**Background**

Schools and hobby clubs that own a small robot arm want a hand for it that also shows how a hand works. The product is a five-finger servo robot hand, a right hand, sold through dealers as a kit or ready built. The maker builds small robot kits and expects to sell 1,000 hands a year.

**Goals**

- Five digits, each commanded on its own, with every finger joint bending.
- Each digit carries 0.1 kg at its tip for a short time, anywhere in its travel.
- The hand closes round a handle 35 mm across.
- A free digit goes from open to closed in 0.5 s or less.
- An object that stops a digit under a full close command must not leave its motor stalled.
- The mechanism stays in view for teaching.
- Users and dealers can build the hand and change a motor or a digit with hand tools, without soldering.

**Constraints**

- Wrist: bolts to the round horn of a standard servo, with M2 or M3 screws on a 14 mm circle and a centre hole of 8 mm.
- Length from the wrist face to the open fingertips: 220 mm at most.
- Mass: 400 g at most, since the arm carries it.
- Supply: 5 V and 20 W for the whole hand.
- Control: the user's servo controller sends position pulses of 0.5 to 2.5 ms every 20 ms, through three-contact plugs of 2.54 mm pitch. Nothing is signalled back.
- Use is indoors and dry.
- No mould or press die will be made for this product, and all assembly is by hand at a bench.

## Design

## What 20 W leaves for each digit

At 5 V, 20 W is 4 A, or 0.8 A a digit if all five stall together. That is one bought micro servo each: 13 g, 0.18 N m at stall, 500 degrees a second. Five with horns weigh 69 g of the 400 g.

Two load cases size the rest: 1 N at a tip, and a digit that an object blocks while its servo runs on to closed.

| Question | Taken | Weighed against it | What settles it |
|---|---|---|---|
| Motors | one a digit | one a joint | 15 × 0.8 A × 5 V = 60 W |
| Drive to the joints | rigid links | cords | cords only pull; they need return springs, which work against the grip, and retensioning |
| Servo to digit | sprung rod | rigid rod | a rigid rod stalls the servo on any object |
| Servo place | in the palm | behind the wrist | the arm's own servo is there |
| Plates | acrylic | aluminium | aluminium weighs 2.3 times as much |

## One push for three joints

Each digit has three flat phalanges and two crossed links. The long link runs from the palm to the middle phalanx, the short link from the first phalanx to the tip. On a finger, 60 degrees at the first joint bring 71 at the second and 63 at the third. The thumb works likewise across the palm, without a swivel.

The finger's ball stud sits 17.5 mm from the first joint. Its 60 degrees need a 17.5 mm chord, and a 9.5 mm horn can give 19. A longer lever would lower the rod force, but soon outruns the horn.

Because the joints are coupled, the tip moves further than its distance from the knuckle suggests. At the open end, one degree of the first phalanx turns the middle one 1.9 and the tip 3.4.

| Axis, 1 N at the tip, wide open | Torque about the first joint | Rod | Servo, of 0.18 N m |
|---|---|---|---|
| Each finger | 32 + 36 × 1.9 + 26 × 3.4 = 189 N mm | 189 / 16.3 mm = 11.6 N | × 9.5 mm = 0.11 N m |
| Thumb | 91 N mm | 91 / 6.7 mm = 13.6 N | × 9.5 mm = 0.13 N m |

Both are short-time loads. At a third of stall, a finger holds about half as much without a time limit.

## Letting a blocked digit stop

No signal comes back, so the drive itself must give. The horn carries a brass slider, free on a 2.5 mm rod between two springs and two collars. The springs press on each other, so there is no slack at the centre.

A finger closes by pushing. Its grip spring allows 10 mm of the 17 mm stroke and the return spring 3 mm the other way, at 2 N/mm together. The thumb closes by pulling, and has two equal springs with 6 mm of give each way, 1.8 N/mm together.

A finger blocked with the full 10 mm to go asks most on the way: 8.2 mm of give makes 16.4 N, on 6.7 mm of horn arm, or 0.11 N m.

The slider's axis stands 6.45 mm off the middle of the horn's arm, so 20 N twists the arm with 129 N mm. I buy a heavy-duty acetal horn, 2.8 mm thick. It comes longer, and is clipped and opened for the slider's swivel bush at assembly. The ball also rises and falls, by 4 mm on a finger and 6.4 mm on the thumb, so the slider's bore is a 1 mm land between wide mouths, in which the rod can rock.

## Five servos in one palm

The finger servos hang in windows of the back plate, shafts toward the back of the hand. Their cases fill 11.9 mm of the 18 mm between plate and cover, which leaves 6.1 mm for the leads. The thumb servo faces the other way. The fingers fan out from 7.5 to -15 degrees, which also spreads their rods. No lead crosses a finger joint.

Five windows leave little acrylic to carry the fingers. The wrist bracket's foot therefore frames the thumb servo and runs on between the finger servos as three tines. I estimate 90 MPa at a tine's root under the rated load, against a yield of about 190; this is still to be tested. A finger blocked at 13 degrees presses with 2.1 N, twice that load, so the root must be worked out for it too, and the bracket cut from thicker sheet if it would yield, since the servos leave no room for wider tines.

Each finger's bracket carries both the first pivot and the long link's anchor, so one cut sheet fixes their distance. Its tongue slides into a slot of the back plate, and two M2 screws hold its foot. Three degrees past open, the ball stud's jam nut lands on the bracket's edge. The thumb has such a stop at both ends. Closed fingers have only the palm cover.

## Pivots that never squeeze acrylic

A pivot screw drawn tight on acrylic would lock the joint and load the plastic. Each screw clamps a turned bush instead, and the plates keep 0.15 to 0.45 mm of end play on it. That holds only for sheet of 4 ±0.15 mm, so every sheet is gauged. The hardest grasp puts about 25 N on a finger's second joint: 25 / (4.95 × 4) = 1.3 MPa on the greased bore.

## Pieces without moulds or dies

| Pieces | Material | Process, and what it asks |
|---|---|---|
| Back plate, cover, phalanges | acrylic, 4 mm | laser; M2 holes are drilled and pivot holes reamed in a jig |
| Wrist and knuckle brackets | aluminium 5052-H32, 2 mm | laser and one bend; inside radius of one thickness |
| Thumb bracket and anchor | the same, 1.5 mm | the same |
| Links | stainless steel 304, 0.8 mm | laser, eyes reamed, tumbled |
| Pivot, knuckle and swivel bushes | aluminium 6061-T6 | turned in one chucking |
| Link-pin bushes, sliders | brass C360 | turned; sliders also milled and tapped |
| Rods | stainless steel 304 | wire with cut threads |
| Springs | spring steel | coiled, ends ground, preset |

Servos, horns, ball links, collars, pillars, screws, nuts, sleeve and tie are bought.

## Building and mending it

1. Screw the wrist bracket to the back plate; fit servos, pillars, and horns with their sliders.
2. Build each digit aside. Bolt the thumb to its arm and slide the fingers into their slots.
3. Feed each rod through its slider, press its socket on the ball, add the rear spring and collar, and set the collars.
4. Lay the leads; fit sleeve, tie and cover.

To change a finger servo, take off the cover, cut the tie, draw the sleeve off the leads, press the socket off its ball, and remove the horn and two ear screws. The plug passes the window.

To change a digit, take off the cover and press off the socket. A finger then comes out with its two foot screws undone, the thumb with its long link and two arm screws removed.

## Check against the brief

| Target | Verdict |
|---|---|
| Five digits, all joints bending | met: a servo and three linked joints in each |
| 0.1 kg at each tip, whole travel | missed toward closed: a finger holds it up to about 32 degrees of its 49, the thumb to about 68 of 81 |
| 35 mm handle | to be tested |
| 0.5 s to close | met unloaded: 130 / 500 = 0.26 s |
| No stall on an object | missed toward open: below about 13 degrees on a finger and 50 on the thumb, the spring closes solid and the servo can stall |
| Mechanism in view | met: rods and links are uncovered |
| Hand tools, no soldering | met: screws, snap-on ball links and plugs |
| Wrist horn | met: 14 mm circle, 8 mm hole |
| 220 mm long | met: 194 mm |
| 400 g | met by estimate: budget 289 g, pieces add up to about 324 g; to be weighed |
| 5 V, 20 W | not shown yet: 5 × 0.8 A × 5 V = 20 W, with nothing to spare if all stall; the servos' stall current must be measured at 5 V, and a thirstier servo replaced |
| Pulses and plugs | met, but fingers need more than the common 1 to 2 ms |
| No moulds or dies | met: every piece is cut, bent, turned, coiled or bought |

The first miss is the price of soft springs. At 32 degrees the ball has 4.5 mm left to go, which makes only 9 N on the rod. Before release, each digit's closing spring needs a preload that the other spring does not cancel, enough to hold 0.1 kg up to the closed end. The second is the price of having no sensor, and a warning in the instructions would not free the motor. Just above those angles a blocked servo does not stall, but holds up to 0.07 N m on a finger and 0.09 on the thumb, more than the 0.06 that it bears without a time limit. Before release, the closing spring must also give over the whole stroke without stalling the servo, which may cost longer rods, a longer palm and a recut palm cover. The thumb's horn must then end nearer its dead point, as the fingers' do: a spring that carries 13.6 N would otherwise keep its blocked servo at 0.13 N m, over twice the third of stall that it bears without a time limit. With the thumb wide open, its rated load already closes the spring. I also estimate 5 mm of sag at the loaded tips and 0.45 mm between neighbouring rear collars; both need checking on the first hand. Acrylic is brittle, so a fall may crack a phalanx; drop tests must settle whether the phalanges need a tougher sheet.

The model that follows still has the present springs and the thumb horn's present end position.

design.py (build123d, millimetres) builds the pieces and their assembly, and ends with product, the parts list, where each made piece names the folder of its shop programs. Its other words: bodies: what moves as one, the first standing still; joints: a tree, each at 0 in the pose drawn; flexible: thin and springy; loops: pins that close a linkage; springs: their two ends; cables: drawn only; order: each copy with the way it comes from, and how far; show: about six seconds of the product at work; stands: false if it is held, hung or bolted down; mounted: what a wall, door or bench holds; part_of: the larger machine; yearly: how many are made in a year; spec: the ratings, loads, sizes and flows of such a product; drives: what moves each axis; tools: tool points with their payload; tolerances: datums, sizes and fits that matter, by piece. Part 1 of 2:

FILE: design.py
"""Five-finger servo hand (right) with spring-buffered push rods. It lies on its back: x toward the thumb, y toward the fingertips."""

import math
from collections import defaultdict
from dataclasses import dataclass, replace

from build123d import *


# Stock
PLATE, PLATE_LIMIT = 4, 0.15  # black extruded acrylic; each sheet is gauged, and taken only within this limit
SHEET = 1.5  # aluminium brackets, bent to an inside radius of one thickness
THICK_SHEET = 2  # of the wrist and knuckle brackets
LINK_T, LINK_W = 0.8, 5  # stainless links

# Fasteners. Torques, over the drag of a lock nut: on a bush M3 0.4 N m and M2 0.1; where a screw clamps acrylic M3 0.1 and M2 0.05
M2, M3 = 2, 3
M2_CLEAR, M3_CLEAR = 2.2, 3.2
M2_CLOSE, M3_CLOSE = 2.1, 3.1  # round a screw that places a bush or a knuckle
M2_FLATS, M2_NUT, M2_LOCK_NUT, M2_WASHER = 4, 1.6, 2.8, 0.3
M3_FLATS, M3_NUT, M3_LOCK_NUT, M3_THIN_NUT = 5.5, 2.4, 4, 1.8
M3_WASHER, M3_WIDE_WASHER = 0.5, 0.8

# Servo, measured from the underside of its ears and from its output shaft
SERVO_L, SERVO_W, SERVO_END = 22.8, 12.2, 6.1
SERVO_MID = SERVO_END - SERVO_L / 2
SERVO_UP, SERVO_DOWN, SERVO_COLLAR = 6.8, 15.9, 10.8
EAR_SPAN, EAR_PITCH, EAR_T = 32.3, 27.8, 2.5
EAR_HOLES = [(SERVO_MID + side * EAR_PITCH / 2, 0) for side in (-1, 1)]
SPLINE_D, SPLINE_TEETH, SPLINE_TOP = 4.8, 21, 13.8
SERVO_STALL, SERVO_SPEED = 0.18, 500  # N m, degrees a second
LEAD_Z = -12
WINDOW_PLAY, WINDOW_CORNER = 0.5, 1
NOTCH_W, NOTCH_DEPTH = 5, 1.5  # passes the lead, folded flat, as the servo goes into its window
HORN_R, HORN_HUB, HORN_FOOT, HORN_SEAT, HORN_TOP = 9.5, 7.2, 11.4, 14.8, 16.5
HORN_T, HORN_END, HORN_SPARE = 2.8, 6.6, 5.5  # a heavy-duty arm: the slider stands off its face, and bends and twists it

# Bushes: no eye runs on a thread, and each screw is drawn tight on its bush alone, never on acrylic
PIVOT_BORE, PIN_BORE = 5, 3  # reamed
RUNNING = 0.05  # off the sleeve's diameter; put together with silicone grease
PLATE_PLAY = 0.15  # at each face: over the sheet's limits a plate keeps 0.15 to 0.45 of end play
THROUGH_PLATE = PLATE + 2 * PLATE_PLAY


@dataclass
class Bush:
    """A flange with a sleeve on which an eye turns. The flange is clamped to metal, or has a shank behind it that passes through an acrylic plate."""

    bore: float
    eye: float  # the holes that take the sleeve and the shank
    eye_t: float
    play: float  # at each face of the eye
    flange_d: float
    flange: float
    lead_in: float
    shank: float = 0

    @property
    def sleeve_d(self):
        return self.eye - RUNNING

    @property
    def seat(self):
        """From the piece that carries it to the one that turns."""
        return (PLATE_PLAY if self.shank else 0) + self.flange + self.play

    @property
    def length(self):
        return self.shank + self.flange + self.eye_t + 2 * self.play

    def build(self):
        with BuildPart() as bush:
            with BuildSketch(Plane.XY.offset(self.shank)):
                Circle(self.flange_d / 2)
            extrude(amount=self.flange)
            with BuildSketch():
                Circle(self.sleeve_d / 2)
            extrude(amount=self.length)
            ends = bush.edges().filter_by(GeomType.CIRCLE).sort_by(Axis.Z)
            chamfer([ends[0], ends[-1]] if self.shank else ends[-1], self.lead_in)
            Hole(self.bore / 2)
        return bush.part


KNUCKLE_BUSH = Bush(M3_CLOSE, PIVOT_BORE, PLATE, play=PLATE_PLAY, flange_d=7, flange=0.5, lead_in=0.3)  # so thin that the ball stud's nut stops on the bracket's edge
PIVOT_BUSH = replace(KNUCKLE_BUSH, flange=2.2, shank=THROUGH_PLATE)
THUMB_PIVOT_BUSH = replace(PIVOT_BUSH, flange_d=6, flange=5)  # the head of the tail pin passes behind the ball stud, with all play taken up
THUMB_ANCHOR_BUSH = Bush(M2_CLOSE, PIN_BORE, LINK_T, play=0.1, flange_d=4.5, flange=2, lead_in=0.1)
TAIL_BUSH = replace(THUMB_ANCHOR_BUSH, flange=3.2, shank=THROUGH_PLATE)  # the thumb's long link clears the head of its second pivot
LINK_BUSH = replace(TAIL_BUSH, flange_d=5, flange=0.5)
SWIVEL_BUSH = replace(LINK_BUSH, eye_t=HORN_T, flange=1, shank=0)

# Spring rod
ROD_D, ROD_PITCH, ROD_THREAD, ROD_CHAMFER, ROD_TIP = 2.5, 0.45, 8, 0.3, 6  # ROD_TIP: from the ball's centre
THUMB_ROD, FINGER_ROD = 51, 56
SLIDER_D, SLIDER_L, SLIDER_BORE, SLIDER_LAND, SLIDER_MOUTH = 8.5, 8.5, 2.8, 1, 4.9
SLIDER_FLAT = 3.95  # seat of the swivel bush, from the axis
SLIDER_Z = HORN_TOP + SWIVEL_BUSH.seat + SLIDER_FLAT
COLLAR_D, COLLAR_L, COLLAR_BORE = 8, 5, 2.6
EDGE_BREAK = 0.4
DRILL_POINT = 118
SPRING_D = 6.6


@dataclass
class Spring:
    """Music wire, with closed and ground ends, between the slider and a collar."""

    wire: float
    coils: float  # active
    fitted: float
    free: float
    give: float  # of the slider toward it, short of solid

    def build(self):  # the envelope of its coils
        with BuildPart() as spring:
            with BuildSketch():
                Circle(SPRING_D / 2)
                Circle(SPRING_D / 2 - self.wire, mode=Mode.SUBTRACT)
            extrude(amount=self.fitted)
        return spring.part


# The two springs of a rod press on each other, and neither comes loose within the slider's give
BUFFER_SPRING = Spring(wire=0.55, coils=4.75, fitted=10.5, free=16.5, give=6)  # both of the thumb's: 5.3 N fitted, together 1.8 N/mm
GRIP_SPRING = Spring(wire=0.7, coils=7.75, fitted=18, free=21.1, give=10)  # closes a finger: 4.8 N fitted, 2 N/mm with the other
RETURN_SPRING = Spring(wire=0.5, coils=6, fitted=8, free=18.2, give=3)  # opens it

# Ball link of 4.8 for a rod of M2.5, as sold for models
BALL_D, BALL_RISE, BALL_FLAT, STUD_NECK, STUD_AF, STUD_HEX, STUD_SHANK = 4.8, 6.5, 2.1, 2.4, 5, 1.5, 6
SOCKET_D, SOCKET_SHANK, SOCKET_L = 7.5, 5.3, 13.5
SOCKET_CUP, SOCKET_MOUTH, SOCKET_FACE, SOCKET_TAP = 4.9, 4.5, 1.8, 8.5
SNAP_SWING = 11  # degrees that the rod swings in its slider to pass the ball

# Palm
PALM_TOP = 32
PALM_BACK = PALM_TOP - PLATE
PILLAR_L, PILLAR_AF = 18, 5.5
PILLARS = [(-16.5, 20.5), (-7.5, 62), (14, 63)]
WRIST_W, WRIST_H, WRIST_R = 35, 19.5, 7
WRIST_CENTRE, WRIST_BORE, WRIST_CIRCLE = 10, 8, 14  # mates with the round horn of a standard servo, 14 mm bolt circle
WRIST_SCREWS = [(-14, 8.5), (14, 8.5)]
TINE_SCREW, TINE_GAP = (31.3, 42), 0.4  # the wrist bracket's foot runs on between the finger servos, this far from their ears
WRIST_SPARES = [(k * 8.5, 7) for k in (-1, 0, 1)]  # for another mount
ARM_FRONT, ARM_BACK, ARM_END = 21.5, 45, 56.5
ARM_SCREWS = [(39, 40.5), (52, 40.5)]

# Layers of a digit, from the middle of its first phalanx toward the side of the ball stud
FACE = PLATE / 2
BRACKET_NEAR = -FACE - KNUCKLE_BUSH.seat
KNUCKLE_FAR = BRACKET_NEAR - THICK_SHEET
MIDDLE_NEAR = -FACE - PIVOT_BUSH.seat
THUMB_MIDDLE_NEAR = -FACE - THUMB_PIVOT_BUSH.seat
FINGER_LINK_FACE = MIDDLE_NEAR - PLATE - LINK_BUSH.seat
THUMB_LINK_FACE = THUMB_MIDDLE_NEAR - PLATE - TAIL_BUSH.seat
ANCHOR_BUSH = replace(THUMB_ANCHOR_BUSH, flange=KNUCKLE_FAR - FINGER_LINK_FACE - THUMB_ANCHOR_BUSH.play)
OVERTRAVEL = 3  # degrees from the end of a digit's travel to its stop

# Knuckles, from the finger's first pivot: forward, and toward the ball stud. The bracket's tongue stands in a slot of the back plate
KNUCKLE_Z = 23
KNUCKLE_EDGE, TONGUE_REAR, FOOT_FRONT, FOOT_REAR, FOOT_SIDE = -6, -10, -12, -25, 6
SLOT_PLAY, SLOT_CORNER = 0.2, 0.5
KNUCKLE_SCREWS = [(-15, 3), (-22, 3)]
TONGUE_HOLE, TONGUE_HOLE_D = Vector(-3.5, 7.5), 7  # saves weight
MORTISES, MORTISE_L, MORTISE_W = [(-11.5, -9), (-19.5, -9)], 5.5, 3  # in the back plate, for knuckles that are cut from plate
LUG_R = 4  # of the acrylic round a link pin
SPARE_HOLE = 3  # in the fingers' middle phalanges and tips


def polar(radius, angle):
    return Vector(radius, 0).rotate(Axis.Z, angle)


def bearing(way):
    """The angle of a direction in the XY plane."""
    return math.degrees(math.atan2(way.Y, way.X))


def within_turn(angle):
    return (angle + 180) % 360 - 180


def apex(a, from_a, b, from_b, side=1):
    """The point at these distances from a and b, to the left of a-b for side 1."""
    span = (b - a).length
    opening = math.degrees(math.acos((span**2 + from_a**2 - from_b**2) / (2 * span * from_a)))
    return a + polar(from_a, bearing(b - a) + side * opening)


@dataclass
class Linkage:
    """Two crossed four-bar loops. Each phalanx has its pivot at the origin, x toward the tip and y toward the palm side."""

    first: float
    middle: float
    ball: Vector  # on the first phalanx
    anchor: Vector  # on the palm, from the first pivot
    tail: Vector  # the long link's pin on the middle phalanx
    long_link: float
    lug: Vector  # the short link's pin on the first phalanx, from the second pivot
    heel: Vector  # the short link's pin on the tip
    short_link: float
    guard: Vector  # a long screw on the middle phalanx; it keeps the short link from its dead point while the long link is off, and bears no load in use
    travel: tuple  # angle of the first phalanx, open and closed

    def pose(self, lift):
        """Where the phalanges and links lie with the first phalanx at this angle."""
        j2 = polar(self.first, lift)
        tail = apex(j2, self.tail.length, self.anchor, self.long_link, 1 if self.tail.Y < 0 else -1)
        middle = bearing(tail - j2) - bearing(self.tail)
        j3 = j2 + polar(self.middle, middle)
        lug = j2 + self.lug.rotate(Axis.Z, lift)
        heel = apex(j3, self.heel.length, lug, self.short_link)
        return {"first": (Vector(), lift), "middle": (j2, middle), "tip": (j3, bearing(heel - j3) - bearing(self.heel)),
                "long link": (self.anchor, bearing(tail - self.anchor)), "short link": (lug, bearing(heel - lug))}

    def stop(self, closed, outward):
        """A point of the edge on which the ball stud's nut lands, past the open or the closed end; outward of the stud."""
        way = 1 if closed else -1
        angle = bearing(self.ball) + self.travel[closed] + way * OVERTRAVEL
        return polar(self.ball.length + outward, angle) + polar(M3_FLATS / 2, angle + way * 90)


# From stop to stop, each link stays 30 degrees or more off its dead points
THUMB = Linkage(first=28.5, middle=19, ball=polar(11.5, 5), anchor=Vector(16.2, -20.6), tail=polar(16, 102), long_link=36.2,
                lug=polar(6.3, 47), heel=polar(6.3, 185), short_link=11.3, guard=Vector(9.5, -9.5), travel=(21, 81))
FINGER = Linkage(first=33, middle=36, ball=polar(17.5, -100), anchor=Vector(-2.5, 15), tail=polar(11.5, -168), long_link=33.6,
                 lug=polar(9.5, 70), heel=polar(7, -160), short_link=27.5, guard=Vector(22.5, 1), travel=(-11, 49))  # two degrees further the tips lie on the palm cover
THUMB_PAD, THUMB_HOLE = Vector(24.5, 0), 3.5
FINGER_PAD = Vector(27.5, 0)


@dataclass
class Digit:
    name: str
    linkage: Linkage
    knuckle: tuple  # the first pivot
    splay: float  # from y toward x
    lift: float  # of the first phalanx, as drawn
    servo: Plane  # on the underside of the ears, z along the output shaft
    horn: float  # from x, as drawn

    @property
    def plane(self):
        return Plane(self.knuckle, x_dir=polar(1, 90 - self.splay), z_dir=polar(1, -self.splay))

    def frame(self, part):
        at, angle = self.linkage.pose(self.lift)[part]
        return self.plane.location * Pos(at) * Rot(Z=angle)

    def ball(self, lift):
        return self.plane.from_local_coords(self.linkage.ball.rotate(Axis.Z, lift) + Vector(0, 0, FACE + BALL_RISE))

    @property
    def slider(self):
        return self.servo.origin + self.servo.z_dir * SLIDER_Z + polar(HORN_R, self.horn)

    def horn_turn(self, lift):
        """How far the horn turns about z to bring the first phalanx to this angle."""
        shaft, ball = self.slider - polar(HORN_R, self.horn), self.ball(lift)
        rise = ball.Z - shaft.Z
        reach = math.sqrt((self.ball(self.lift) - self.slider).length ** 2 - rise**2)
        return within_turn(bearing(apex(shaft, HORN_R, ball - Vector(0, 0, rise), reach, -1) - shaft) - self.horn)

    def rod_tilt(self, lift):
        """How far the rod rocks in the slider as the ball rises or falls to this angle."""
        reach = (self.ball(self.lift) - self.slider).length
        now, drawn = (math.degrees(math.asin((self.slider.Z - self.ball(angle).Z) / reach)) for angle in (lift, self.lift))
        return now - drawn

    def on_palm(self, forward, across):
        at = self.plane.from_local_coords((forward, 0, across))
        return at.X, at.Y

    def by_servo(self, forward, across):
        """A point of the palm, from the servo's shaft toward its lead."""
        at = self.servo.from_local_coords((forward, across))
        return at.X, at.Y

    @property
    def ear_screws(self):
        return [self.by_servo(*at) for at in EAR_HOLES]


def finger_servo(x, y, heading):
    """Hangs under the back plate; its lead leaves toward heading."""
    return Plane((x, y, PALM_BACK), x_dir=polar(1, heading), z_dir=(0, 0, -1))


thumb = Digit("thumb", THUMB, (47, 22, 42.2), 90, 75, Plane((11.8, 22, PALM_TOP)), -93)
index = Digit("index", FINGER, (35.5, 86, KNUCKLE_Z), 7.5, 18.5, finger_servo(23.5, 51, 75), -19)
middle = Digit("middle", FINGER, (8, 93, KNUCKLE_Z), 1, 28.5, finger_servo(3, 54.5, 90), 10.5)
ring = Digit("ring", FINGER, (-18.5, 88, KNUCKLE_Z), -5, 36.5, finger_servo(-17.5, 50.5, 95), 33)
little = Digit("little", FINGER, (-42, 76, KNUCKLE_Z), -15, 36.5, finger_servo(-36, 38, 114), 42)
FINGERS = [index, middle, ring, little]
DIGITS = [thumb, *FINGERS]

THUMB_BRACKET_Y = thumb.knuckle[1] - BRACKET_NEAR
THUMB_ANCHOR_Y = thumb.knuckle[1] - THUMB_LINK_FACE - THUMB_ANCHOR_BUSH.seat - SHEET
THUMB_ANCHOR_PIN = thumb.plane.from_local_coords(THUMB.anchor)

# Leads
WIRE = 1.1
TIE, TIE_BUNDLE = Plane((-39.5, 11.5, 33.6), x_dir=(-0.2, 0, 1), z_dir=(-1, 0, -0.2)), 6
SLEEVE, SLEEVE_D, SLEEVE_WALL, SLEEVE_L = Plane((-61, 11.5, 28.3), x_dir=(-0.05, 0, 1), z_dir=(-1, 0, -0.05)), 8.8, 0.4, 20
PLUG_L, PLUG_PITCH, PLUG_X, PLUG_ROW = 14, 2.54, -110, 9  # three contacts at 2.54 mm


# Outlines


def rounded(*corners):
    """A face through corners (x, y, radius)."""
    with BuildSketch(mode=Mode.PRIVATE) as shape:
        with BuildLine():
            FilletPolyline(*[c[:2] for c in corners], radius=[c[2] for c in corners], close=True)
        make_face()
    return shape.sketch


def belt(*rounds):
    """A face whose edge runs anticlockwise round circles (centre, radius) and along their tangents; a negative radius is a hollow."""
    rounds = [(Vector(centre), radius) for centre, radius in rounds]
    runs = []
    for (a, ra), (b, rb) in zip(rounds, rounds[1:] + rounds[:1]):
        outward = bearing(b - a) - math.degrees(math.acos((ra - rb) / (b - a).length))
        runs.append((a + polar(ra, outward), b + polar(rb, outward)))
    with BuildSketch(mode=Mode.PRIVATE) as shape:
        with BuildLine():
            for (start, end), (onward, _) in zip(runs, runs[1:] + runs[:1]):
                Line(start, end)
                TangentArc(end, onward, tangent=end - start)
        make_face()
    return shape.sketch


def bowed(length, bow, width):
    """A link from the origin along x, bowed toward y."""
    with BuildSketch(mode=Mode.PRIVATE) as shape:
        SlotArc(Edge.make_three_point_arc((0, 0), (length / 2, bow), (length, 0)), width)
    return shape.sketch


def servo_window(d):
    """Takes the case. At the lead's end it has a notch, which runs into the slot for one ear screw."""
    end = SERVO_END + WINDOW_PLAY / 2
    with BuildSketch(mode=Mode.PRIVATE) as window:
        with Locations((SERVO_MID, 0)):
            RectangleRounded(SERVO_L + WINDOW_PLAY, SERVO_W + WINDOW_PLAY, WINDOW_CORNER)
        with Locations((end, 0)):
            RectangleRounded(2 * NOTCH_DEPTH, NOTCH_W, WINDOW_CORNER)
            SlotCenterToCenter(2 * (EAR_HOLES[1][0] - end), M2_CLEAR)
    return Pos(d.by_servo(0, 0)) * Rot(Z=bearing(d.servo.x_dir)) * window.sketch


def drill(holes):
    """Through holes (place, diameter, and "ream" or "tap" if they are finished so) in the flat piece that is being built."""
    for at, d, *_ in holes:
        with Locations(at):
            Hole(d / 2)


# Palm

PALM_HOLES = [
    *[(at, M2_CLEAR) for at in (*WRIST_SCREWS, *WRIST_SPARES, TINE_SCREW)],
    *[(d.ear_screws[0], M2_CLEAR) for d in DIGITS],
    *[(f.on_palm(*at), M2_CLOSE) for f in FINGERS for at in KNUCKLE_SCREWS],
    *[(at, M3_CLEAR) for at in PILLARS + ARM_SCREWS],
]
COVER_HOLES = [(at, M3_CLEAR) for at in PILLARS]


def knuckle_edge(f, start, end, radius=1.5):
    """Corners of the back plate's edge behind one finger, with the slot for its bracket."""
    near, far, floor = BRACKET_NEAR + SLOT_PLAY / 2, KNUCKLE_FAR - SLOT_PLAY / 2, TONGUE_REAR - SLOT_PLAY
    corners = [(KNUCKLE_EDGE, start, radius), (KNUCKLE_EDGE, near, 0.8), (floor, near, SLOT_CORNER), (floor, far, SLOT_CORNER), (KNUCKLE_EDGE, far, 0.8), (KNUCKLE_EDGE, end, 1.5)]
    return [(*f.on_palm(forward, across), r) for forward, across, r in corners]


def make_back_plate():
    with BuildPart() as plate:
        with BuildSketch():
            add(rounded((-31.5, 3, 1), (22.5, 3, 1), (27, ARM_FRONT, 8), (ARM_END, ARM_FRONT, 2), (ARM_END, ARM_BACK, 2), (37, ARM_BACK, 3), (*index.on_palm(FOOT_REAR, 8), 8),
                        *knuckle_edge(index, 8, -16, 6), *knuckle_edge(middle, 8, -13), *knuckle_edge(ring, 8, -12), *knuckle_edge(little, 7, -15),
                        (*little.on_palm(FOOT_REAR, -15), 6), (-34.5, 12.5, 10)))
            for d in DIGITS:
                add(servo_window(d), mode=Mode.SUBTRACT)
            with Locations(*[Pos(f.on_palm(*at)) * Rot(Z=-f.splay) for f in FINGERS for at in MORTISES]):
                RectangleRounded(MORTISE_W, MORTISE_L, SLOT_CORNER, mode=Mode.SUBTRACT)
        extrude(amount=PLATE)
        drill(PALM_HOLES)
    return plate.part


def make_palm_cover():
    with BuildPart() as cover:
        with BuildSketch():
            add(rounded((-31, 6, 1), (-18, 8, 1), (1.5, 40, 20), (26.5, 27.5, 2), (31.5, 48, 4), (18, 69, 8), (-11.5, 67.5, 12), (-34, 48, 15), (-40, 36, 4)))
            add(rounded((-21, 31, 1), (-13.5, 31, 1), (-1, 46, 20), (22, 38, 1), (24.5, 47, 1), (18, 56, 1), (-3, 58, 1), (-12, 51.5, 1), (-22, 45, 1)), mode=Mode.SUBTRACT)  # window over the finger servos
            with Locations((-29, 27.5)):
                Circle(3, mode=Mode.SUBTRACT)
        extrude(amount=PLATE)
        drill(COVER_HOLES)
    return cover.part


# Bent brackets: the foot lies on z = 0 and runs toward y, the flange stands on y = 0


@dataclass
class Bracket:
    bend: tuple  # from x to x
    foot: list  # corners (x, y, radius), between the ends of the bend
    flange: list  # corners (x, z, radius), likewise
    foot_holes: list
    flange_holes: list
    sheet: float = SHEET
    foot_windows: tuple = ()
    flange_windows: tuple = ()

    @property
    def outer_radius(self):
        return 2 * self.sheet

    def face(self, corners):
        return rounded((self.bend[1], self.outer_radius, 0), *corners, (self.bend[0], self.outer_radius, 0))

    def build(self):
        with BuildPart() as bracket:
            with BuildSketch(Plane.YZ.offset(self.bend[0])):
                with Locations((self.outer_radius, self.outer_radius)):
                    Circle(self.outer_radius)
                    Circle(self.sheet, mode=Mode.SUBTRACT)
                Rectangle(self.outer_radius, self.outer_radius, align=Align.MIN, mode=Mode.INTERSECT)
            extrude(amount=self.bend[1] - self.bend[0])
            with BuildSketch():
                add(self.face(self.foot))
                for window in self.foot_windows:
                    add(window, mode=Mode.SUBTRACT)
            extrude(amount=self.sheet)
            with BuildSketch(Plane.XZ):
                add(self.face(self.flange))
                for window in self.flange_windows:
                    add(window, mode=Mode.SUBTRACT)
            extrude(amount=-self.sheet)
            for plane, holes, way in ((Plane.XY, self.foot_holes, (0, 0, 1)), (Plane.XZ, self.flange_holes, (0, 1, 0))):
                with BuildSketch(plane):
                    for at, d in holes:
                        with Locations(at):
                            Circle(d / 2)
                extrude(amount=self.outer_radius, dir=way, mode=Mode.SUBTRACT)
        return bracket.part


def under_palm(at):
    """From the palm to the foot of the wrist bracket, which lies face down."""
    return -at[0], *at[1:]


def round_ear(f, forward, side, radius):
    """A corner of the wrist bracket's foot beside a finger servo; with no place forward, behind its rear ear."""
    return *f.by_servo(SERVO_MID - EAR_SPAN / 2 - TINE_GAP if forward is None else forward, side * (SERVO_W / 2 + TINE_GAP)), radius


# The foot frames the thumb servo and carries the back plate on three tines, past all the windows
WRIST_FOOT = [(-WRIST_W / 2, 9.5, 4), (-21, 14, 4), (-20.5, 24, 4), round_ear(ring, None, -0.5, 2),
              round_ear(ring, None, 1, 1), round_ear(ring, 11.5, 1, 3), (-8.5, 65.5, 2), round_ear(middle, 11, -1, 3), round_ear(middle, None, -1, 1),
              round_ear(middle, None, 1, 1), round_ear(middle, 12, 1, 3), (18, 66.5, 3), round_ear(index, 6, -1, 10), round_ear(index, None, -1, 1),
              round_ear(index, None, 1, 1), round_ear(index, -4, 1, 2), (34.5, 45.5, 2), (34.5, 29, 8), (26.5, 21, 6), (24.5, 14, 4), (WRIST_W / 2, 9.5, 4)]
WRIST_BRACKET = Bracket(
    bend=(-WRIST_W / 2, WRIST_W / 2),
    foot=[under_palm(corner) for corner in WRIST_FOOT],
    flange=[(WRIST_W / 2, WRIST_H, WRIST_R), (-WRIST_W / 2, WRIST_H, WRIST_R)],
    foot_holes=[*[(under_palm(at), M2_CLEAR) for at in (*WRIST_SCREWS, TINE_SCREW, thumb.ear_screws[0])], *[(under_palm(at), M3_CLEAR) for at in PILLARS]],
    flange_holes=[((0, WRIST_CENTRE), WRIST_BORE),
                  *[(tuple(Vector(0, WRIST_CENTRE) + polar(WRIST_CIRCLE / 2, angle + half))[:2], d) for angle, d in ((0, M2_CLEAR), (45, M3_CLEAR)) for half in (0, 180)]],
    sheet=THICK_SHEET,
    foot_windows=(mirror(servo_window(thumb), Plane.YZ),))


def on_thumb_bracket(at):
    """From the thumb's first pivot to the flange of its bracket."""
    return thumb.knuckle[0] + at.X, thumb.knuckle[2] - PALM_TOP + at.Y


def on_knuckle(at):
    """From a finger's first pivot to the flange of its bracket, which hangs under the back plate."""
    return at.X, PALM_BACK - KNUCKLE_Z - at.Y


THUMB_BRACKET = Bracket(
    bend=(35, 58.5),
    foot=[(58.5, ARM_BACK - THUMB_BRACKET_Y, 2), (35, ARM_BACK - THUMB_BRACKET_Y, 2)],
    flange=[(58.5, 8, 3),
            *[(*on_thumb_bracket(THUMB.stop(closed, outward)), r) for closed, outward, r in ((False, 2, 0.6), (False, -3.5, 1), (True, -3.5, 1), (True, 2.5, 0.6))],  # both stops
            (42, 24, 1), (39.5, 14.5, 2), (35, 12.5, 3)],
    foot_holes=[((x, y - THUMB_BRACKET_Y), M3_CLEAR) for x, y in ARM_SCREWS],
    flange_holes=[(on_thumb_bracket(Vector()), M3_CLOSE)])
THUMB_ANCHOR = Bracket(
    bend=(-58.5, -47.5),
    foot=[(-47.5, 3.8, 0.7), (-35, 3.8, 1.5), (-35, ARM_BACK - THUMB_ANCHOR_Y, 2), (-58.5, ARM_BACK - THUMB_ANCHOR_Y, 2)],
    flange=[(-54, 13, 1.5), (-58.5, 13, 1.5), (-59, 11, 0.5), (-66.5, 11, 2), (-66.5, 3.5, 2), (-58.5, 3.5, 0)],
    foot_holes=[((-x, y - THUMB_ANCHOR_Y), M3_CLEAR) for x, y in ARM_SCREWS],
    flange_holes=[((-THUMB_ANCHOR_PIN.X, PALM_BACK - THUMB_ANCHOR_PIN.Z), M2_CLOSE)])
KNUCKLE_BRACKET = Bracket(
    bend=(FOOT_REAR, FOOT_FRONT),
    foot=[(FOOT_FRONT, FOOT_SIDE - KNUCKLE_FAR, 2), (FOOT_REAR, FOOT_SIDE - KNUCKLE_FAR, 2)],
    flange=[(FOOT_FRONT, 6, 0.9), (TONGUE_REAR, 6, 0.9),  # bend relief
            (TONGUE_REAR, -6, 3), (-5.5, -14, 3), (1, -14, 3), (4.5, 8, 4.5),  # the tongue carries the long link's anchor
            (*on_knuckle(FINGER.stop(False, -4)), 1), (*on_knuckle(FINGER.stop(False, 2.5)), 0.6), (-14, 21, 1.5), (-17, 13, 4), (FOOT_REAR, 9, 3)],  # the leg is the open stop
    foot_holes=[((forward, across - KNUCKLE_FAR), M2_CLOSE) for forward, across in KNUCKLE_SCREWS],
    flange_holes=[(on_knuckle(Vector()), M3_CLOSE), (on_knuckle(FINGER.anchor), M2_CLOSE)],
    sheet=THICK_SHEET,
    flange_windows=(Pos(on_knuckle(TONGUE_HOLE)) * Circle(TONGUE_HOLE_D / 2),))


def make_wrist_bracket():
    return WRIST_BRACKET.build()


def make_thumb_bracket():
    return THUMB_BRACKET.build()


def make_thumb_anchor():
    return THUMB_ANCHOR.build()


def make_knuckle_bracket():
    return KNUCKLE_BRACKET.build()


# Phalanges and links


def first_holes(k):
    return [(Vector(), PIVOT_BORE, "ream"), (Vector(k.first, 0), PIVOT_BORE, "ream"), (k.ball, M3, "tap"), (Vector(k.first, 0) + k.lug, PIN_BORE, "ream")]


def middle_holes(k):
    return [(Vector(), PIVOT_BORE, "ream"), (Vector(k.middle, 0), PIVOT_BORE, "ream"), (k.tail, PIN_BORE, "ream"), (k.guard, M2_CLEAR)]


def tip_holes(k):
    return [(Vector(), PIVOT_BORE, "ream"), (k.heel, PIN_BORE, "ream")]


def link_holes(length):
    return [(Vector(), PIN_BORE, "ream"), (Vector(length, 0), PIN_BORE, "ream")]


def make_thumb_first_phalanx():
    with BuildPart() as phalanx:
        with BuildSketch():
            with Locations((5, -0.5)):
                Circle(10.8)
            with Locations((THUMB.first, 0)):
                Circle(9)
                with Locations(THUMB.lug):
                    Circle(LUG_R)
            Polygon((10, -7.6), (27, -8.4), (22, 2.7), (10, 8.8), align=None)
        extrude(amount=PLATE)
        drill(first_holes(THUMB))
    return phalanx.part


def make_thumb_middle_phalanx():
    with BuildPart() as phalanx:
        with BuildSketch():
            Circle(9)
            with Locations((THUMB.middle, 0)):
                Circle(8)
            add(belt(((0, -3.5), 5), ((10, -8.5), 5), ((THUMB.middle, -2.5), 5)))
            add(belt((polar(3, 195), 4.5), (THUMB.tail, 4.2)))  # tail for the long link
        extrude(amount=PLATE)
        drill(middle_holes(THUMB))
    return phalanx.part


def make_thumb_tip():
    with BuildPart() as tip:
        with BuildSketch():
            Circle(8)
            add(rounded((0, -7.3, 0), (14, -7.3, 20), (26, -4.9, 0), (20, 4.8, 0), (0, 2.2, 0)))
            add(belt(((24.8, 0.6), 6), ((23.4, 2), 6.8)))
            with Locations(THUMB.heel):
                Circle(LUG_R)
            with Locations(THUMB_PAD):
                Circle(THUMB_HOLE / 2, mode=Mode.SUBTRACT)
        extrude(amount=PLATE)
        drill(tip_holes(THUMB))
    return tip.part


def make_finger_first_phalanx():
    j2 = Vector(FINGER.first, 0)
    with BuildPart() as phalanx:
        with BuildSketch():
            add(belt(((0, 0), 6.5), (FINGER.ball, 4.5), ((15, -17), -12), (j2, 6.5), (j2 + FINGER.lug, LUG_R), ((15, 30), -25)))
        extrude(amount=PLATE)
        drill(first_holes(FINGER))
    return phalanx.part


def make_finger_middle_phalanx():
    with BuildPart() as phalanx:
        with BuildSketch():
            add(belt(((0, 0), 7), (FINGER.tail, LUG_R), ((0, -2), 6.5), ((20, -34.5), -30), ((FINGER.middle, 0), 7), ((23, 3.5), 4.2), ((12, 26.5), -21)))
            with Locations((FINGER.middle / 2 - 2, 0)):
                Circle(SPARE_HOLE / 2, mode=Mode.SUBTRACT)
        extrude(amount=PLATE)
        drill(middle_holes(FINGER))
    return phalanx.part


def make_finger_tip():
    with BuildPart() as tip:
        with BuildSketch():
            add(belt(((0, 0), 6.5), (FINGER.heel, LUG_R), ((0, -1), 6), (FINGER_PAD, 5.5), ((17, 18), -15)))
            with Locations(FINGER_PAD):
                Circle(SPARE_HOLE / 2, mode=Mode.SUBTRACT)
        extrude(amount=PLATE)
        drill(tip_holes(FINGER))
    return tip.part


def make_thumb_long_link():
    with BuildPart() as link:
        with BuildSketch():
            add(bowed(THUMB.long_link, -14, LINK_W))
        extrude(amount=LINK_T)
        drill(link_holes(THUMB.long_link))
    return link.part


def make_thumb_short_link():
    with BuildPart() as link:
        with BuildSketch():
            add(bowed(THUMB.short_link, -1.4, LINK_W))
        extrude(amount=LINK_T)
        drill(link_holes(THUMB.short_link))
    return link.part


def make_finger_long_link():
    """An S: over the edge of the back plate, then under the nut of the second pivot."""
    length = FINGER.long_link
    with BuildPart() as link:
        with BuildSketch():
            with BuildLine(mode=Mode.PRIVATE) as path:
                FilletPolyline((0, 0), (0.3 * length, 3.5), (0.65 * length, -3.5), (length, 0), radius=9)
            SlotArc(path.wire(), LINK_W)
        extrude(amount=LINK_T)
        drill(link_holes(length))
    return link.part


def make_finger_short_link():
    with BuildPart() as link:
        with BuildSketch():
            add(bowed(FINGER.short_link, -4.5, LINK_W))
        extrude(amount=LINK_T)
        drill(link_holes(FINGER.short_link))
    return link.part


def make_knuckle_bush():
    return KNUCKLE_BUSH.build()


def make_pivot_bush():
    return PIVOT_BUSH.build()


def make_thumb_pivot_bush():
    return THUMB_PIVOT_BUSH.build()


def make_link_bush():
    return LINK_BUSH.build()


def make_tail_bush():
    return TAIL_BUSH.build()


def make_anchor_bush():
    return ANCHOR_BUSH.build()


def make_thumb_anchor_bush():
    return THUMB_ANCHOR_BUSH.build()


def make_swivel_bush():
    return SWIVEL_BUSH.build()


# Spring rod


def make_slider():
    """The bore is a short land between two wide mouths, so that the rod can rock as the ball swings."""
    mouth = SLIDER_LAND / 2 + (SLIDER_MOUTH - SLIDER_BORE) / 2 / math.tan(math.radians(DRILL_POINT / 2))
    with BuildPart() as slider:
        Cylinder(SLIDER_D / 2, SLIDER_L)
        chamfer(slider.edges().filter_by(GeomType.CIRCLE), EDGE_BREAK)
        with BuildSketch(Plane.XZ):
            Polygon((0, 0), (SLIDER_BORE / 2, 0), (SLIDER_BORE / 2, SLIDER_LAND / 2), (SLIDER_MOUTH / 2, mouth), (SLIDER_MOUTH / 2, SLIDER_L / 2), (0, SLIDER_L / 2), align=None)
            mirror(about=Plane.XZ)
        revolve(axis=Axis.Z, mode=Mode.SUBTRACT)
        with BuildSketch(Plane.YZ):  # the swivel's thread, tapped right through
            Circle(M2 / 2)
        extrude(amount=SLIDER_D / 2, both=True, mode=Mode.SUBTRACT)
        split(bisect_by=Plane.YZ.offset(SLIDER_FLAT), keep=Keep.BOTTOM)
    return slider.part


def rod(length):
    with BuildPart() as wire:
        Cylinder(ROD_D / 2, length, align=(Align.CENTER, Align.CENTER, Align.MIN))
        chamfer(wire.edges().filter_by(GeomType.CIRCLE), ROD_CHAMFER)
    return wire.part


def make_thumb_rod():
    return rod(THUMB_ROD)


def make_finger_rod():
    return rod(FINGER_ROD)


def make_buffer_spring():
    return BUFFER_SPRING.build()


def make_grip_spring():
    return GRIP_SPRING.build()


def make_return_spring():
    return RETURN_SPRING.build()


# Bought pieces


def make_collar():
    with BuildPart() as collar:
        Cylinder(COLLAR_D / 2, COLLAR_L)
        chamfer(collar.edges().filter_by(GeomType.CIRCLE), EDGE_BREAK)
        Hole(COLLAR_BORE / 2)
        with Locations(Plane.YZ.offset(COLLAR_D / 2)):
            Hole(M3 / 2, COLLAR_D / 2)
    return collar.part


def make_ball_socket():
    """The ball's centre is the origin; the rod screws in along x."""
    lip = math.sqrt(SOCKET_CUP**2 - SOCKET_MOUTH**2) / 2
    with BuildPart() as socket:
        Sphere(SOCKET_D / 2)
        with BuildSketch(Plane.YZ):
            Circle(SOCKET_SHANK / 2)
        extrude(amount=SOCKET_L)
        chamfer(socket.faces().sort_by(Axis.X)[-1].edges(), EDGE_BREAK)
        with BuildSketch(Plane.XZ):  # the cup, its lip and a wide lead-in
            with BuildLine():
                RadiusArc((0, SOCKET_CUP / 2), (SOCKET_MOUTH / 2, -lip), SOCKET_CUP / 2)
                Polyline((SOCKET_MOUTH / 2, -lip), (SOCKET_MOUTH / 2 + 0.5, -SOCKET_FACE), (SOCKET_D / 2, -SOCKET_FACE), (SOCKET_D / 2, -SOCKET_D / 2), (0, -SOCKET_D / 2), (0, SOCKET_CUP / 2))
            make_face()
        revolve(axis=Axis.Z, mode=Mode.SUBTRACT)
        with Locations(Plane.YZ.offset(SOCKET_L)):
            Hole(ROD_D / 2, SOCKET_TAP)
    return socket.part


def make_ball_stud():
    with BuildPart() as stud:
        with BuildSketch():
            RegularPolygon(STUD_AF / 2, 6, major_radius=False)
        extrude(amount=STUD_HEX)
        with BuildSketch():
            Circle(M3 / 2)
        extrude(amount=-STUD_SHANK)
        chamfer(stud.faces().sort_by(Axis.Z)[0].edges(), 0.3)
        with BuildSketch():
            Circle(STUD_NECK / 2)
        extrude(amount=BALL_RISE)
        with Locations((0, 0, BALL_RISE)):
            Sphere(BALL_D / 2)
        split(bisect_by=Plane.XY.offset(BALL_RISE + BALL_FLAT), keep=Keep.BOTTOM)
    return stud.part


def spline(diameter):
    with BuildSketch(mode=Mode.PRIVATE) as teeth:
        Polygon(*[polar(diameter / 2 - 0.25 * (k % 2), k * 180 / SPLINE_TEETH) for k in range(2 * SPLINE_TEETH)], align=None)
    return teeth.sketch


def make_servo_case():
    with BuildPart() as case:
        with BuildSketch(Plane.XY.offset(-SERVO_DOWN)):
            with Locations((SERVO_MID, 0)):
                RectangleRounded(SERVO_L, SERVO_W, 0.6)
        extrude(amount=SERVO_DOWN + SERVO_UP)
        for z in (-1, LEAD_Z + 1):  # seams between gear cover, body and bottom cap
            with BuildSketch(Plane.XY.offset(z)):
                with Locations((SERVO_MID, 0)):
                    Rectangle(SERVO_L + 1, SERVO_W + 1)
                    RectangleRounded(SERVO_L - 0.4, SERVO_W - 0.4, 0.4, mode=Mode.SUBTRACT)
            extrude(amount=0.25, mode=Mode.SUBTRACT)
        with BuildSketch():  # slotted ears
            with Locations((SERVO_MID, 0)):
                RectangleRounded(EAR_SPAN, SERVO_W, 1)
                with GridLocations(EAR_SPAN - 2, 0, 2, 1):
                    Rectangle(2, 1.1, mode=Mode.SUBTRACT)
            with Locations(EAR_HOLES):
                Circle(M2 / 2, mode=Mode.SUBTRACT)
        extrude(amount=EAR_T)
        with BuildSketch(Plane.XY.offset(SERVO_UP)):  # covers of the output gear and of the gear pin
            Circle(SERVO_END - 0.3)
            with Locations((-SERVO_END, 0)):
                Circle(2.8)
        extrude(amount=SERVO_COLLAR - SERVO_UP)
        fillet(case.faces().sort_by(Axis.Z)[-1].edges(), 0.4)
        with Locations((0, 0, SERVO_COLLAR)):
            Hole(SPLINE_D / 2 + RUNNING, 3)
        with Locations((SERVO_MID, 0, -SERVO_DOWN)):  # four long case screws, sunk in the cap
            with GridLocations(SERVO_L - 3.4, SERVO_W - 3.4, 2, 2):
                Cylinder(1.2, 1, mode=Mode.SUBTRACT)
                with Locations((0, 0, 0.5)):
                    Cylinder(1, 0.8)
                Box(1.4, 0.3, 0.8, mode=Mode.SUBTRACT)
                Box(0.3, 1.4, 0.8, mode=Mode.SUBTRACT)
        with Locations((SERVO_END, 0, LEAD_Z)):  # lead exit
            Box(3, 3 * WIRE + 0.5, WIRE + 0.5, mode=Mode.SUBTRACT)
    return case.part


def make_servo_output():
    with BuildPart() as output:
        with BuildSketch(Plane.XY.offset(SERVO_COLLAR - 3)):
            Circle(SPLINE_D / 2)
        extrude(amount=3.4)
        with BuildSketch(Plane.XY.offset(SPLINE_TOP)):
            add(spline(SPLINE_D))
        extrude(amount=SERVO_COLLAR - SPLINE_TOP)
        with Locations((0, 0, SPLINE_TOP)):
            Hole(M2 / 2, 5)
    return output.part


def make_servo_horn():
    with BuildPart() as horn:
        with BuildSketch(Plane.XY.offset(HORN_TOP)):
            add(belt(((0, 0), HORN_HUB / 2), ((HORN_R, 0), HORN_END / 2)))
            with Locations((HORN_SPARE, 0)):
                Circle(0.5, mode=Mode.SUBTRACT)
        extrude(amount=-HORN_T)
        with BuildSketch(Plane.XY.offset(HORN_FOOT)):
            Circle(HORN_HUB / 2)
        extrude(amount=HORN_TOP - HORN_FOOT)
        with BuildSketch(Plane.XY.offset(HORN_FOOT)):
            add(spline(SPLINE_D + 0.02))
        extrude(amount=SPLINE_TOP - HORN_FOOT, mode=Mode.SUBTRACT)
        with Locations((0, 0, HORN_TOP)):
            CounterBoreHole(M2_CLEAR / 2, 2.3, HORN_TOP - HORN_SEAT)
        drill([((HORN_R, 0), PIN_BORE)])
    return horn.part


def screw(d, length, head_d, head_h, rim, crown):
    """A round-headed screw without its recess."""
    with BuildPart() as blank:
        with BuildSketch(Plane.XZ):
            with BuildLine():
                Polyline((crown / 2, head_h), (0, head_h), (0, -length), (0.38 * d, -length), (d / 2, 0.12 * d - length), (d / 2, 0), (head_d / 2, 0), (head_d / 2, rim))
                RadiusArc((head_d / 2, rim), (crown / 2, head_h), -0.7 * d)
            make_face()
        revolve(axis=Axis.Z)
    return blank.part


def make_pan_screw(d, length):
    """ISO 7045, M2 or M3"""
    head_d, head_h, rim, crown = {M2: (4, 1.6, 0.7, 2.4), M3: (5.6, 2.4, 1.1, 3.2)}[d]
    with BuildPart() as pan:
        add(screw(d, length, head_d, head_h, rim, crown))
        with Locations((0, 0, head_h)):
            Box(1.05 * d, d / 4, d, mode=Mode.SUBTRACT)
            Box(d / 4, 1.05 * d, d, mode=Mode.SUBTRACT)
    return pan.part


def make_button_screw(length):
    """ISO 7380 M3"""
    with BuildPart() as button:
        add(screw(M3, length, 5.7, 1.65, 0.3, 2.6))
        with BuildSketch(Plane.XY.offset(1.65)):
            RegularPolygon(1, 6, major_radius=False)
        extrude(amount=-1.1, mode=Mode.SUBTRACT)
    return button.part


def make_set_screw():
    """ISO 4026 M3 x 3"""
    with BuildPart() as grub:
        Cylinder(M3 / 2, 3, align=(Align.CENTER, Align.CENTER, Align.MAX))
        chamfer(grub.faces().sort_by(Axis.Z)[0].edges(), 0.35)
        with BuildSketch():
            RegularPolygon(0.75, 6, major_radius=False)
        extrude(amount=-1.2, mode=Mode.SUBTRACT)
    return grub.part


def make_nut(d, flats, height, locking=0):
    """A hexagon nut; locking is its height over the nylon ring."""
    with BuildPart() as nut:
        with BuildSketch():
            RegularPolygon(flats / 2, 6, major_radius=False)
        extrude(amount=height)
        with BuildSketch(Plane.XZ):
            Polygon((0, 0), (0.49 * flats, 0), (0.59 * flats, 0.06 * flats), (0.59 * flats, height - 0.06 * flats), (0.49 * flats, height), (0, height), align=None)
        revolve(axis=Axis.Z, mode=Mode.INTERSECT)
        if locking:
            Cylinder(0.47 * flats, locking, align=(Align.CENTER, Align.CENTER, Align.MIN))
            fillet(nut.faces().sort_by(Axis.Z)[-1].edges(), 0.08 * flats)
        Hole(d / 2)
    return nut.part


def make_washer(bore, outside, thickness):
    with BuildPart() as washer:
        with BuildSketch():
            Circle(outside / 2)
            Circle(bore / 2, mode=Mode.SUBTRACT)
        extrude(amount=thickness)
    return washer.part


def make_pillar():
    with BuildPart() as pillar:
        with BuildSketch():
            RegularPolygon(PILLAR_AF / 2, 6, major_radius=False)
            Circle(M3 / 2, mode=Mode.SUBTRACT)
        extrude(amount=PILLAR_L)
    return pillar.part


def make_cable_tie():
    """Round the z axis, with its head toward x."""
    with BuildPart() as tie:
        with Locations((TIE_BUNDLE / 2 + 2.3, 0, 0)):
            Box(3.6, 5, 4.7)
        fillet(tie.edges(), 0.6)
        with Locations((TIE_BUNDLE / 2 + 4, 0.6, 0)):
            Box(1.2, 1.2, 2.8, mode=Mode.SUBTRACT)
        Cylinder(TIE_BUNDLE / 2 + 1, 2.5)
        Hole(TIE_BUNDLE / 2)
    return tie.part


def make_sleeve():
    with BuildPart() as sleeve:
        with BuildSketch():
            Circle(SLEEVE_D / 2)
            Circle(SLEEVE_D / 2 - SLEEVE_WALL, mode=Mode.SUBTRACT)
        extrude(amount=SLEEVE_L)
    return sleeve.part

def make_servo_plug():
    with BuildPart() as plug:
        Box(PLUG_L, 3 * PLUG_PITCH + 0.3, PLUG_PITCH, align=(Align.MAX, Align.CENTER, Align.MIN))
        chamfer(plug.edges().filter_by(Axis.X).group_by(Axis.Z)[-1], 0.5)  # keys it in its socket
        for x, size, depth in ((0, 1.8, 2), (-PLUG_L, 1, 6)):
            with Locations((x, 0, PLUG_PITCH / 2)):
                with GridLocations(0, PLUG_PITCH, 1, 3):
                    Box(2 * depth, size, size, mode=Mode.SUBTRACT)
        with Locations((-PLUG_L / 2, 0, PLUG_PITCH)):
            with GridLocations(0, PLUG_PITCH, 1, 3):
                Box(3, 1.3, 0.6, mode=Mode.SUBTRACT)
    return plug.part


# Assembly: each copy is noted with its place, its body and its step

places, bodies = defaultdict(list), defaultdict(list, palm=[])
OVER = Rot(X=180)
BUSHES = {"Knuckle bush": KNUCKLE_BUSH, "Pivot bush": PIVOT_BUSH, "Thumb pivot bush": THUMB_PIVOT_BUSH, "Link bush": LINK_BUSH,
          "Tail bush": TAIL_BUSH, "Anchor bush": ANCHOR_BUSH, "Thumb anchor bush": THUMB_ANCHOR_BUSH}
SPRINGS = {"Buffer spring": BUFFER_SPRING, "Grip spring": GRIP_SPRING, "Return spring": RETURN_SPRING}
WASHERS = {"Washer M2": M2_WASHER, "Washer M3": M3_WASHER, "Small washer M3": M3_WASHER, "Wide washer M3": M3_WIDE_WASHER}


def copy_of(piece, place, body):
    places[piece].append(place)
    bodies[body].append(f"{piece}-{len(places[piece])}")
    return bodies[body][-1]


def axis_of(place):
    return Plane(place).z_dir


def put(steps, piece, place, body, way=None, travel=20):
    """The copy comes from the side that its z points to, unless another way is given."""
    name = copy_of(piece, place, body)
    steps.append({"put": [name], "from": list(axis_of(place) if way is None else way), "travel": travel} if steps else {"put": [name]})
    return name


def washer_on(steps, washer, seat, body):
    """Lays a washer, if one is named, and gives the seat over it."""
    if washer is None:
        return seat
    put(steps, washer, seat, body, travel=7)
    return seat * Pos(Z=WASHERS[washer])


def bolt(steps, piece, head, grip, body, nut, washer=None, clock=0):
    """A screw through grip, and its nut."""
    put(steps, piece, head, body, travel=grip + 8)
    put(steps, nut, washer_on(steps, washer, head * Pos(Z=-grip) * OVER, body) * Rot(Z=clock), body, travel=7)


def pin(steps, piece, face, bush, body, washer=None):
    """A bush goes into the far side of a plate, and a screw seats on its shank, just over this face. Gives the end of the sleeve."""
    shank_end = face * Pos(Z=PLATE_PLAY)
    put(steps, bush, shank_end * OVER, body, travel=8)
    put(steps, piece, washer_on(steps, washer, shank_end, body), body, travel=22)
    return shank_end * OVER * Pos(Z=BUSHES[bush].length)


def anchor_pin(steps, piece, head, sheet, bush):
    """A screw through a bracket, and the bush that it clamps there. Gives the end of the sleeve."""
    flange = head * Pos(Z=-sheet) * OVER
    put(steps, piece, head, "palm")
    put(steps, bush, flange, "palm", travel=15)
    return flange * Pos(Z=BUSHES[bush].length)


def lock_pivot(steps, washer, sleeve_end, body):
    put(steps, "Lock nut M3", washer_on(steps, washer, sleeve_end, body), body, travel=7)


def group(name, steps):
    """What is built aside; gives the step that puts it in, by straight moves from its place outward."""
    order.append({"group": name, "steps": steps})
    return lambda into, *moves, **more: into.append({"put": ["@" + name], "path": [list(move) for move in moves], **more})


def build_chain(d):
    """Three phalanges and the short link. Gives the steps, and the end of the tail's bush."""
    k, side = d.linkage, d.plane.z_dir
    first, mid, tip = (d.frame(p) for p in ("first", "middle", "tip"))
    on_first, on_mid, on_tip = (f"{d.name} {p}" for p in ("first", "middle", "tip"))
    if d is thumb:
        kind, near, guard, tail, tail_bush = "Thumb", THUMB_MIDDLE_NEAR, "Pan screw M2x16", "Pan screw M2x12", "Tail bush"
        pivot, bush, nut_washer = "Pivot screw M3x20", "Thumb pivot bush", "Small washer M3"
    else:
        kind, near, guard, tail, tail_bush = "Finger", MIDDLE_NEAR, "Pan screw M2x12", "Pan screw M2x10", "Link bush"
        pivot, bush, nut_washer = "Pivot screw M3x18", "Pivot bush", "Wide washer M3"
    far = mid * Pos(Z=near - PLATE)

    steps, mid_steps, tip_steps = [], [], []
    stud = first * Pos(k.ball) * Rot(Z=bearing(k.ball))
    put(steps, f"{kind} first phalanx", first * Pos(Z=-FACE), on_first)
    put(steps, "Ball stud", stud * Pos(Z=FACE), on_first, travel=8)
    put(steps, "Thin nut M3", stud * Pos(Z=-FACE) * OVER, on_first, travel=4)  # jams the stud, takes its pull off the acrylic, and meets the stops
    lug_end = pin(steps, "Pan screw M2x10", first * Pos(k.first, 0, -FACE) * Pos(k.lug) * OVER, "Link bush", on_first)
    put(steps, f"{kind} short link", d.frame("short link") * Pos(Z=FACE + LINK_BUSH.seat), f"{d.name} short link", travel=8)
    put(steps, "Lock nut M2", lug_end, on_first, travel=7)

    put(tip_steps, f"{kind} tip", tip * Pos(Z=-FACE), on_tip)
    heel_end = pin(tip_steps, "Pan screw M2x10", tip * Pos(k.heel) * Pos(Z=-FACE) * OVER, "Link bush", on_tip)
    third_end = pin(tip_steps, pivot, tip * Pos(Z=FACE), bush, on_tip, "Small washer M3")
    group(on_tip, tip_steps)(steps, side * -12)
    put(steps, "Lock nut M2", heel_end, on_tip, travel=7)

    put(mid_steps, f"{kind} middle phalanx", far, on_mid)
    bolt(mid_steps, guard, far * Pos(k.guard) * OVER, PLATE, on_mid, "Nut M2")
    tail_end = pin(mid_steps, tail, mid * Pos(k.tail) * Pos(Z=near), tail_bush, on_mid)  # a driver reaches its head while the thumb is open, or the finger closed
    if d is thumb:  # its second pivot has the nut in front
        second_end = pin(mid_steps, pivot, far * OVER, bush, on_mid, "Small washer M3")
    else:
        second_end = pin(steps, pivot, mid * Pos(Z=FACE), bush, on_first, "Small washer M3")
    group(on_mid, mid_steps)(steps, side * -20)
    lock_pivot(steps, nut_washer, second_end, on_mid if d is thumb else on_first)
    lock_pivot(steps, nut_washer, third_end, on_tip)
    return steps, tail_end


def hang_on_bracket(d, steps, bracket, place, sheet, way):
    """The first pivot: the flange of its bush is clamped to the bracket."""
    flange = d.plane.location * Pos(Z=BRACKET_NEAR)
    put(steps, "Knuckle bush", flange, "palm", -d.plane.z_dir, 6)
    put(steps, bracket, place, "palm", way, 25)
    put(steps, "Pivot screw M3x12", flange * Pos(Z=-sheet) * OVER, "palm", travel=14)
    lock_pivot(steps, "Washer M3", flange * Pos(Z=KNUCKLE_BUSH.length), "palm")


def close_long_link(d, steps, piece, face, anchor_end, tail_end):
    put(steps, piece, d.frame("long link") * Pos(Z=face - LINK_T), f"{d.name} long link", -d.plane.z_dir, 7)
    put(steps, "Lock nut M2", anchor_end, "palm", travel=6)
    put(steps, "Lock nut M2", tail_end, f"{d.name} middle", travel=6)


def build_thumb():
    """Its bracket goes on top of the plate's arm, and its anchor under it."""
    (steps, tail_end), anchor_steps = build_chain(thumb), []
    hang_on_bracket(thumb, steps, "Thumb bracket", Pos(0, THUMB_BRACKET_Y, PALM_TOP), SHEET, (0, 0, -1))
    group("thumb", steps)(order, (0, 0, 20))
    put(anchor_steps, "Thumb anchor", Pos(0, THUMB_ANCHOR_Y, PALM_BACK) * Rot(Y=180), "palm")
    anchor_end = anchor_pin(anchor_steps, "Pan screw M2x8", thumb.frame("long link") * Pos(Z=THUMB_LINK_FACE + THUMB_ANCHOR_BUSH.seat + SHEET), SHEET, "Thumb anchor bush")
    group("thumb anchor", anchor_steps)(order, (0, 0, -8), (25, 0, 0))
    for at in ARM_SCREWS:
        bolt(order, "Button screw M3x10", Pos(*at, PALM_TOP + SHEET), PLATE + 2 * SHEET, "palm", "Nut M3")
    close_long_link(thumb, order, "Thumb long link", THUMB_LINK_FACE, anchor_end, tail_end)


def build_finger(d):
    """A finger is whole on its bracket, which slides into the plate's slot as far as it goes."""
    steps, tail_end = build_chain(d)
    bracket = d.plane.location * Plane((0, PALM_BACK - KNUCKLE_Z, KNUCKLE_FAR), (1, 0, 0), (0, -1, 0)).location
    hang_on_bracket(d, steps, "Knuckle bracket", bracket, THICK_SHEET, -d.plane.z_dir)
    anchor_end = anchor_pin(steps, "Pan screw M2x12", d.frame("long link") * Pos(Z=BRACKET_NEAR), THICK_SHEET, "Anchor bush")
    close_long_link(d, steps, "Finger long link", FINGER_LINK_FACE, anchor_end, tail_end)
    group(d.name, steps)(order, d.plane.x_dir * 30)
    for at in KNUCKLE_SCREWS:
        head = washer_on(order, "Washer M2", Pos(*d.on_palm(*at), PALM_TOP), "palm")
        bolt(order, "Pan screw M2x10", head, M2_WASHER + PLATE + THICK_SHEET, "palm", "Lock nut M2")


def output_place(d):
    return Plane(d.servo.origin, x_dir=polar(1, d.horn), z_dir=d.servo.z_dir).location


def build_servo(d):
    names = [copy_of("Servo case", d.servo.location, "palm"), copy_of("Servo output", output_place(d), f"{d.name} horn")]
    order.append({"put": names, "from": list(d.servo.z_dir), "travel": SERVO_DOWN + 4})
    grip = EAR_T + PLATE + (THICK_SHEET if d is thumb else 0)  # the thumb servo's screws hold the wrist bracket too
    for at in EAR_HOLES:
        bolt(order, "Pan screw M2x12", d.servo.location * Pos(*at, EAR_T), grip, "palm", "Lock nut M2", "Washer M2", clock=30)
    return names


def build_horn(d):
    """The slider swivels on the horn."""
    steps, slider, up = [], f"{d.name} slider", d.servo.z_dir
    back = d.slider - d.ball(d.lift)
    flange = output_place(d) * Pos(HORN_R, 0, HORN_TOP + SWIVEL_BUSH.seat) * OVER
    put(steps, "Slider", Plane(d.slider, x_dir=-up, z_dir=(back.X, back.Y, 0)).location, slider)
    put(steps, "Swivel bush", flange, slider, travel=5)
    put(steps, "Servo horn", output_place(d), f"{d.name} horn", -up, 6)
    put(steps, "Pan screw M2x6", flange * Pos(Z=SWIVEL_BUSH.length), slider, travel=8)
    group(slider, steps)(order, up * 15)
    put(order, "Pan screw M2x5", output_place(d) * Pos(Z=HORN_SEAT), f"{d.name} horn", travel=16)


def springs_of(d):
    """The spring toward the ball, and the one behind the slider."""
    return ("Buffer spring", "Buffer spring") if d is thumb else ("Grip spring", "Return spring")


def build_rod(d):
    """The rod is fed through the slider beside the ball, and its socket is pressed on the bolted digit. The rear spring and collar follow."""
    pushrod, ball, up = f"{d.name} rod", d.ball(d.lift), d.servo.z_dir
    back, reach = (d.slider - ball).normalized(), (d.slider - ball).length
    line = Plane(ball, x_dir=back.cross(up).cross(back), z_dir=back).location
    wire, length = ("Thumb rod", THUMB_ROD) if d is thumb else ("Finger rod", FINGER_ROD)
    front, rear = springs_of(d)

    def thread_on(steps, name, near_face):
        steps.append({"put": [name], "path": [list(back * (ROD_TIP + length + 1 - near_face)), list(up * 15)]})

    def spring(steps, piece, way):
        face, seat = reach + way * SLIDER_L / 2, reach + way * (SLIDER_L / 2 + SPRINGS[piece].fitted)
        name = copy_of(piece, line * Pos(Z=min(face, seat)), pushrod)
        thread_on(steps, name, min(face, seat))
        springs.append({"copy": name, "from": [f"{d.name} slider", list(ball + back * face)], "to": [pushrod, list(ball + back * seat)]})

    def collar(steps, behind, way):
        centre = reach + way * (SLIDER_L / 2 + SPRINGS[behind].fitted + COLLAR_L / 2)
        thread_on(steps, copy_of("Collar", line * Pos(Z=centre), pushrod), centre - COLLAR_L / 2)
        put(steps, "Set screw", line * Pos(ROD_D / 2 + 3, 0, centre) * Rot(Y=90), pushrod, travel=5)

    steps = []
    put(steps, wire, line * Pos(Z=ROD_TIP), pushrod)
    put(steps, "Ball socket", Plane(ball, x_dir=back, z_dir=back.cross(d.plane.z_dir).cross(back)).location, pushrod, -back, 10)
    collar(steps, front, -1)
    spring(steps, front, -1)
    group(pushrod, steps)(order, back.rotate(Axis.Z, -SNAP_SWING) * -30, up * 15, turn={"at": list(d.slider), "axis": [0, 0, 1], "angle": -SNAP_SWING})
    spring(order, rear, 1)
    collar(order, rear, 1)


def mechanism(d, servo):
    """The joints of one digit, the pins that close its loops, and its drive."""
    k, n, side = d.linkage, d.name, list(d.plane.z_dir)
    at = lambda part, point=(0, 0, 0): list((d.frame(part) * Pos(point)).position)
    back = (d.slider - d.ball(d.lift)).normalized()
    centred = {f"{n} buffer.slide": 0}  # a free digit follows its slider
    front, rear = (SPRINGS[name] for name in springs_of(d))
    giving = {f"{n} J1": -15} if d is thumb else centred

    def swept(angle_at, spare=0):
        angles = [angle_at(lift) for lift in range(k.travel[0], k.travel[1] + 1)]
        return [round(min(angles) - spare, 1), round(max(angles) + spare, 1)]

    def bend(part, before):
        angle = lambda pose: pose[part][1] - (pose[before][1] if before else 0)
        return swept(lambda lift: within_turn(angle(k.pose(lift)) - angle(k.pose(d.lift))), 0.1 if before else 0)

    def hinge(name, on, moves, point, axis, **more):
        joints.append({"name": f"{n} {name}", "type": "hinge", "on": on, "moves": f"{n} {moves}", "at": point, "axis": axis, "after": centred, **more})

    hinge("servo", "palm", "horn", list(d.servo.origin + d.servo.z_dir * SERVO_COLLAR), [0, 0, 1], range=swept(d.horn_turn))
    hinge("swivel", f"{n} horn", "slider", list(d.slider - d.servo.z_dir * (SLIDER_Z - HORN_TOP + HORN_T / 2)), [0, 0, 1])
    # The rod can rock any way in the slider's short bore
    joints.append({"name": f"{n} buffer", "type": "turn-slide", "on": f"{n} slider", "moves": f"{n} rod", "at": list(d.slider), "axis": list(back),
                   "about": list(back.cross(Vector(0, 0, 1)).normalized()), "range": {"slide": [-rear.give, front.give], "turn": swept(d.rod_tilt, 0.2)}, "after": giving})
    hinge("J1", "palm", "first", at("first"), side, range=bend("first", None))
    hinge("J2", f"{n} first", "middle", at("middle"), side, range=bend("middle", "first"))
    hinge("J3", f"{n} middle", "tip", at("tip"), side, range=bend("tip", "middle"))
    hinge("long link pin", "palm", "long link", at("long link"), side)
    hinge("short link pin", f"{n} first", "short link", at("short link"), side)
    loops.extend([
        {"between": [f"{n} rod", f"{n} first"], "type": "ball", "at": list(d.ball(d.lift))},
        {"between": [f"{n} long link", f"{n} middle"], "at": at("middle", k.tail), "axis": side},
        {"between": [f"{n} short link", f"{n} tip"], "at": at("tip", k.heel), "axis": side}])
    # The controller sets the horn, which drives J1 through slider, springs and rod; the links pass the drive on to J2 and J3.
    # The rated load at a tip puts 4 to 14 N on the rod, and asks 0.04 to 0.11 N m of the servo (0.13 with the thumb wide open): under its stall, for a short time.
    # When an object holds a digit, the horn runs on to its closed end and the springs take the rest of the stroke. A finger held at 13 to 32 degrees
    # presses with 2.1 to 1 N and asks 0.11 N m at most on the way, 0.03 to 0.07 to hold; the thumb, held at 51 to 68, presses with 1.8 to 1 N on 0.09 to 0.04.
    # The ratio changes over the stroke and is high at the open end, where the load is. Its mean stands here
    ratio = abs(d.horn_turn(k.travel[1]) - d.horn_turn(k.travel[0])) / (k.travel[1] - k.travel[0])
    drives.append({"joint": f"{n} J1", "by": servo, "rated": round(SERVO_STALL / 3 * ratio, 3), "peak": round(SERVO_STALL * ratio, 3), "speed": round(SERVO_SPEED / ratio)})
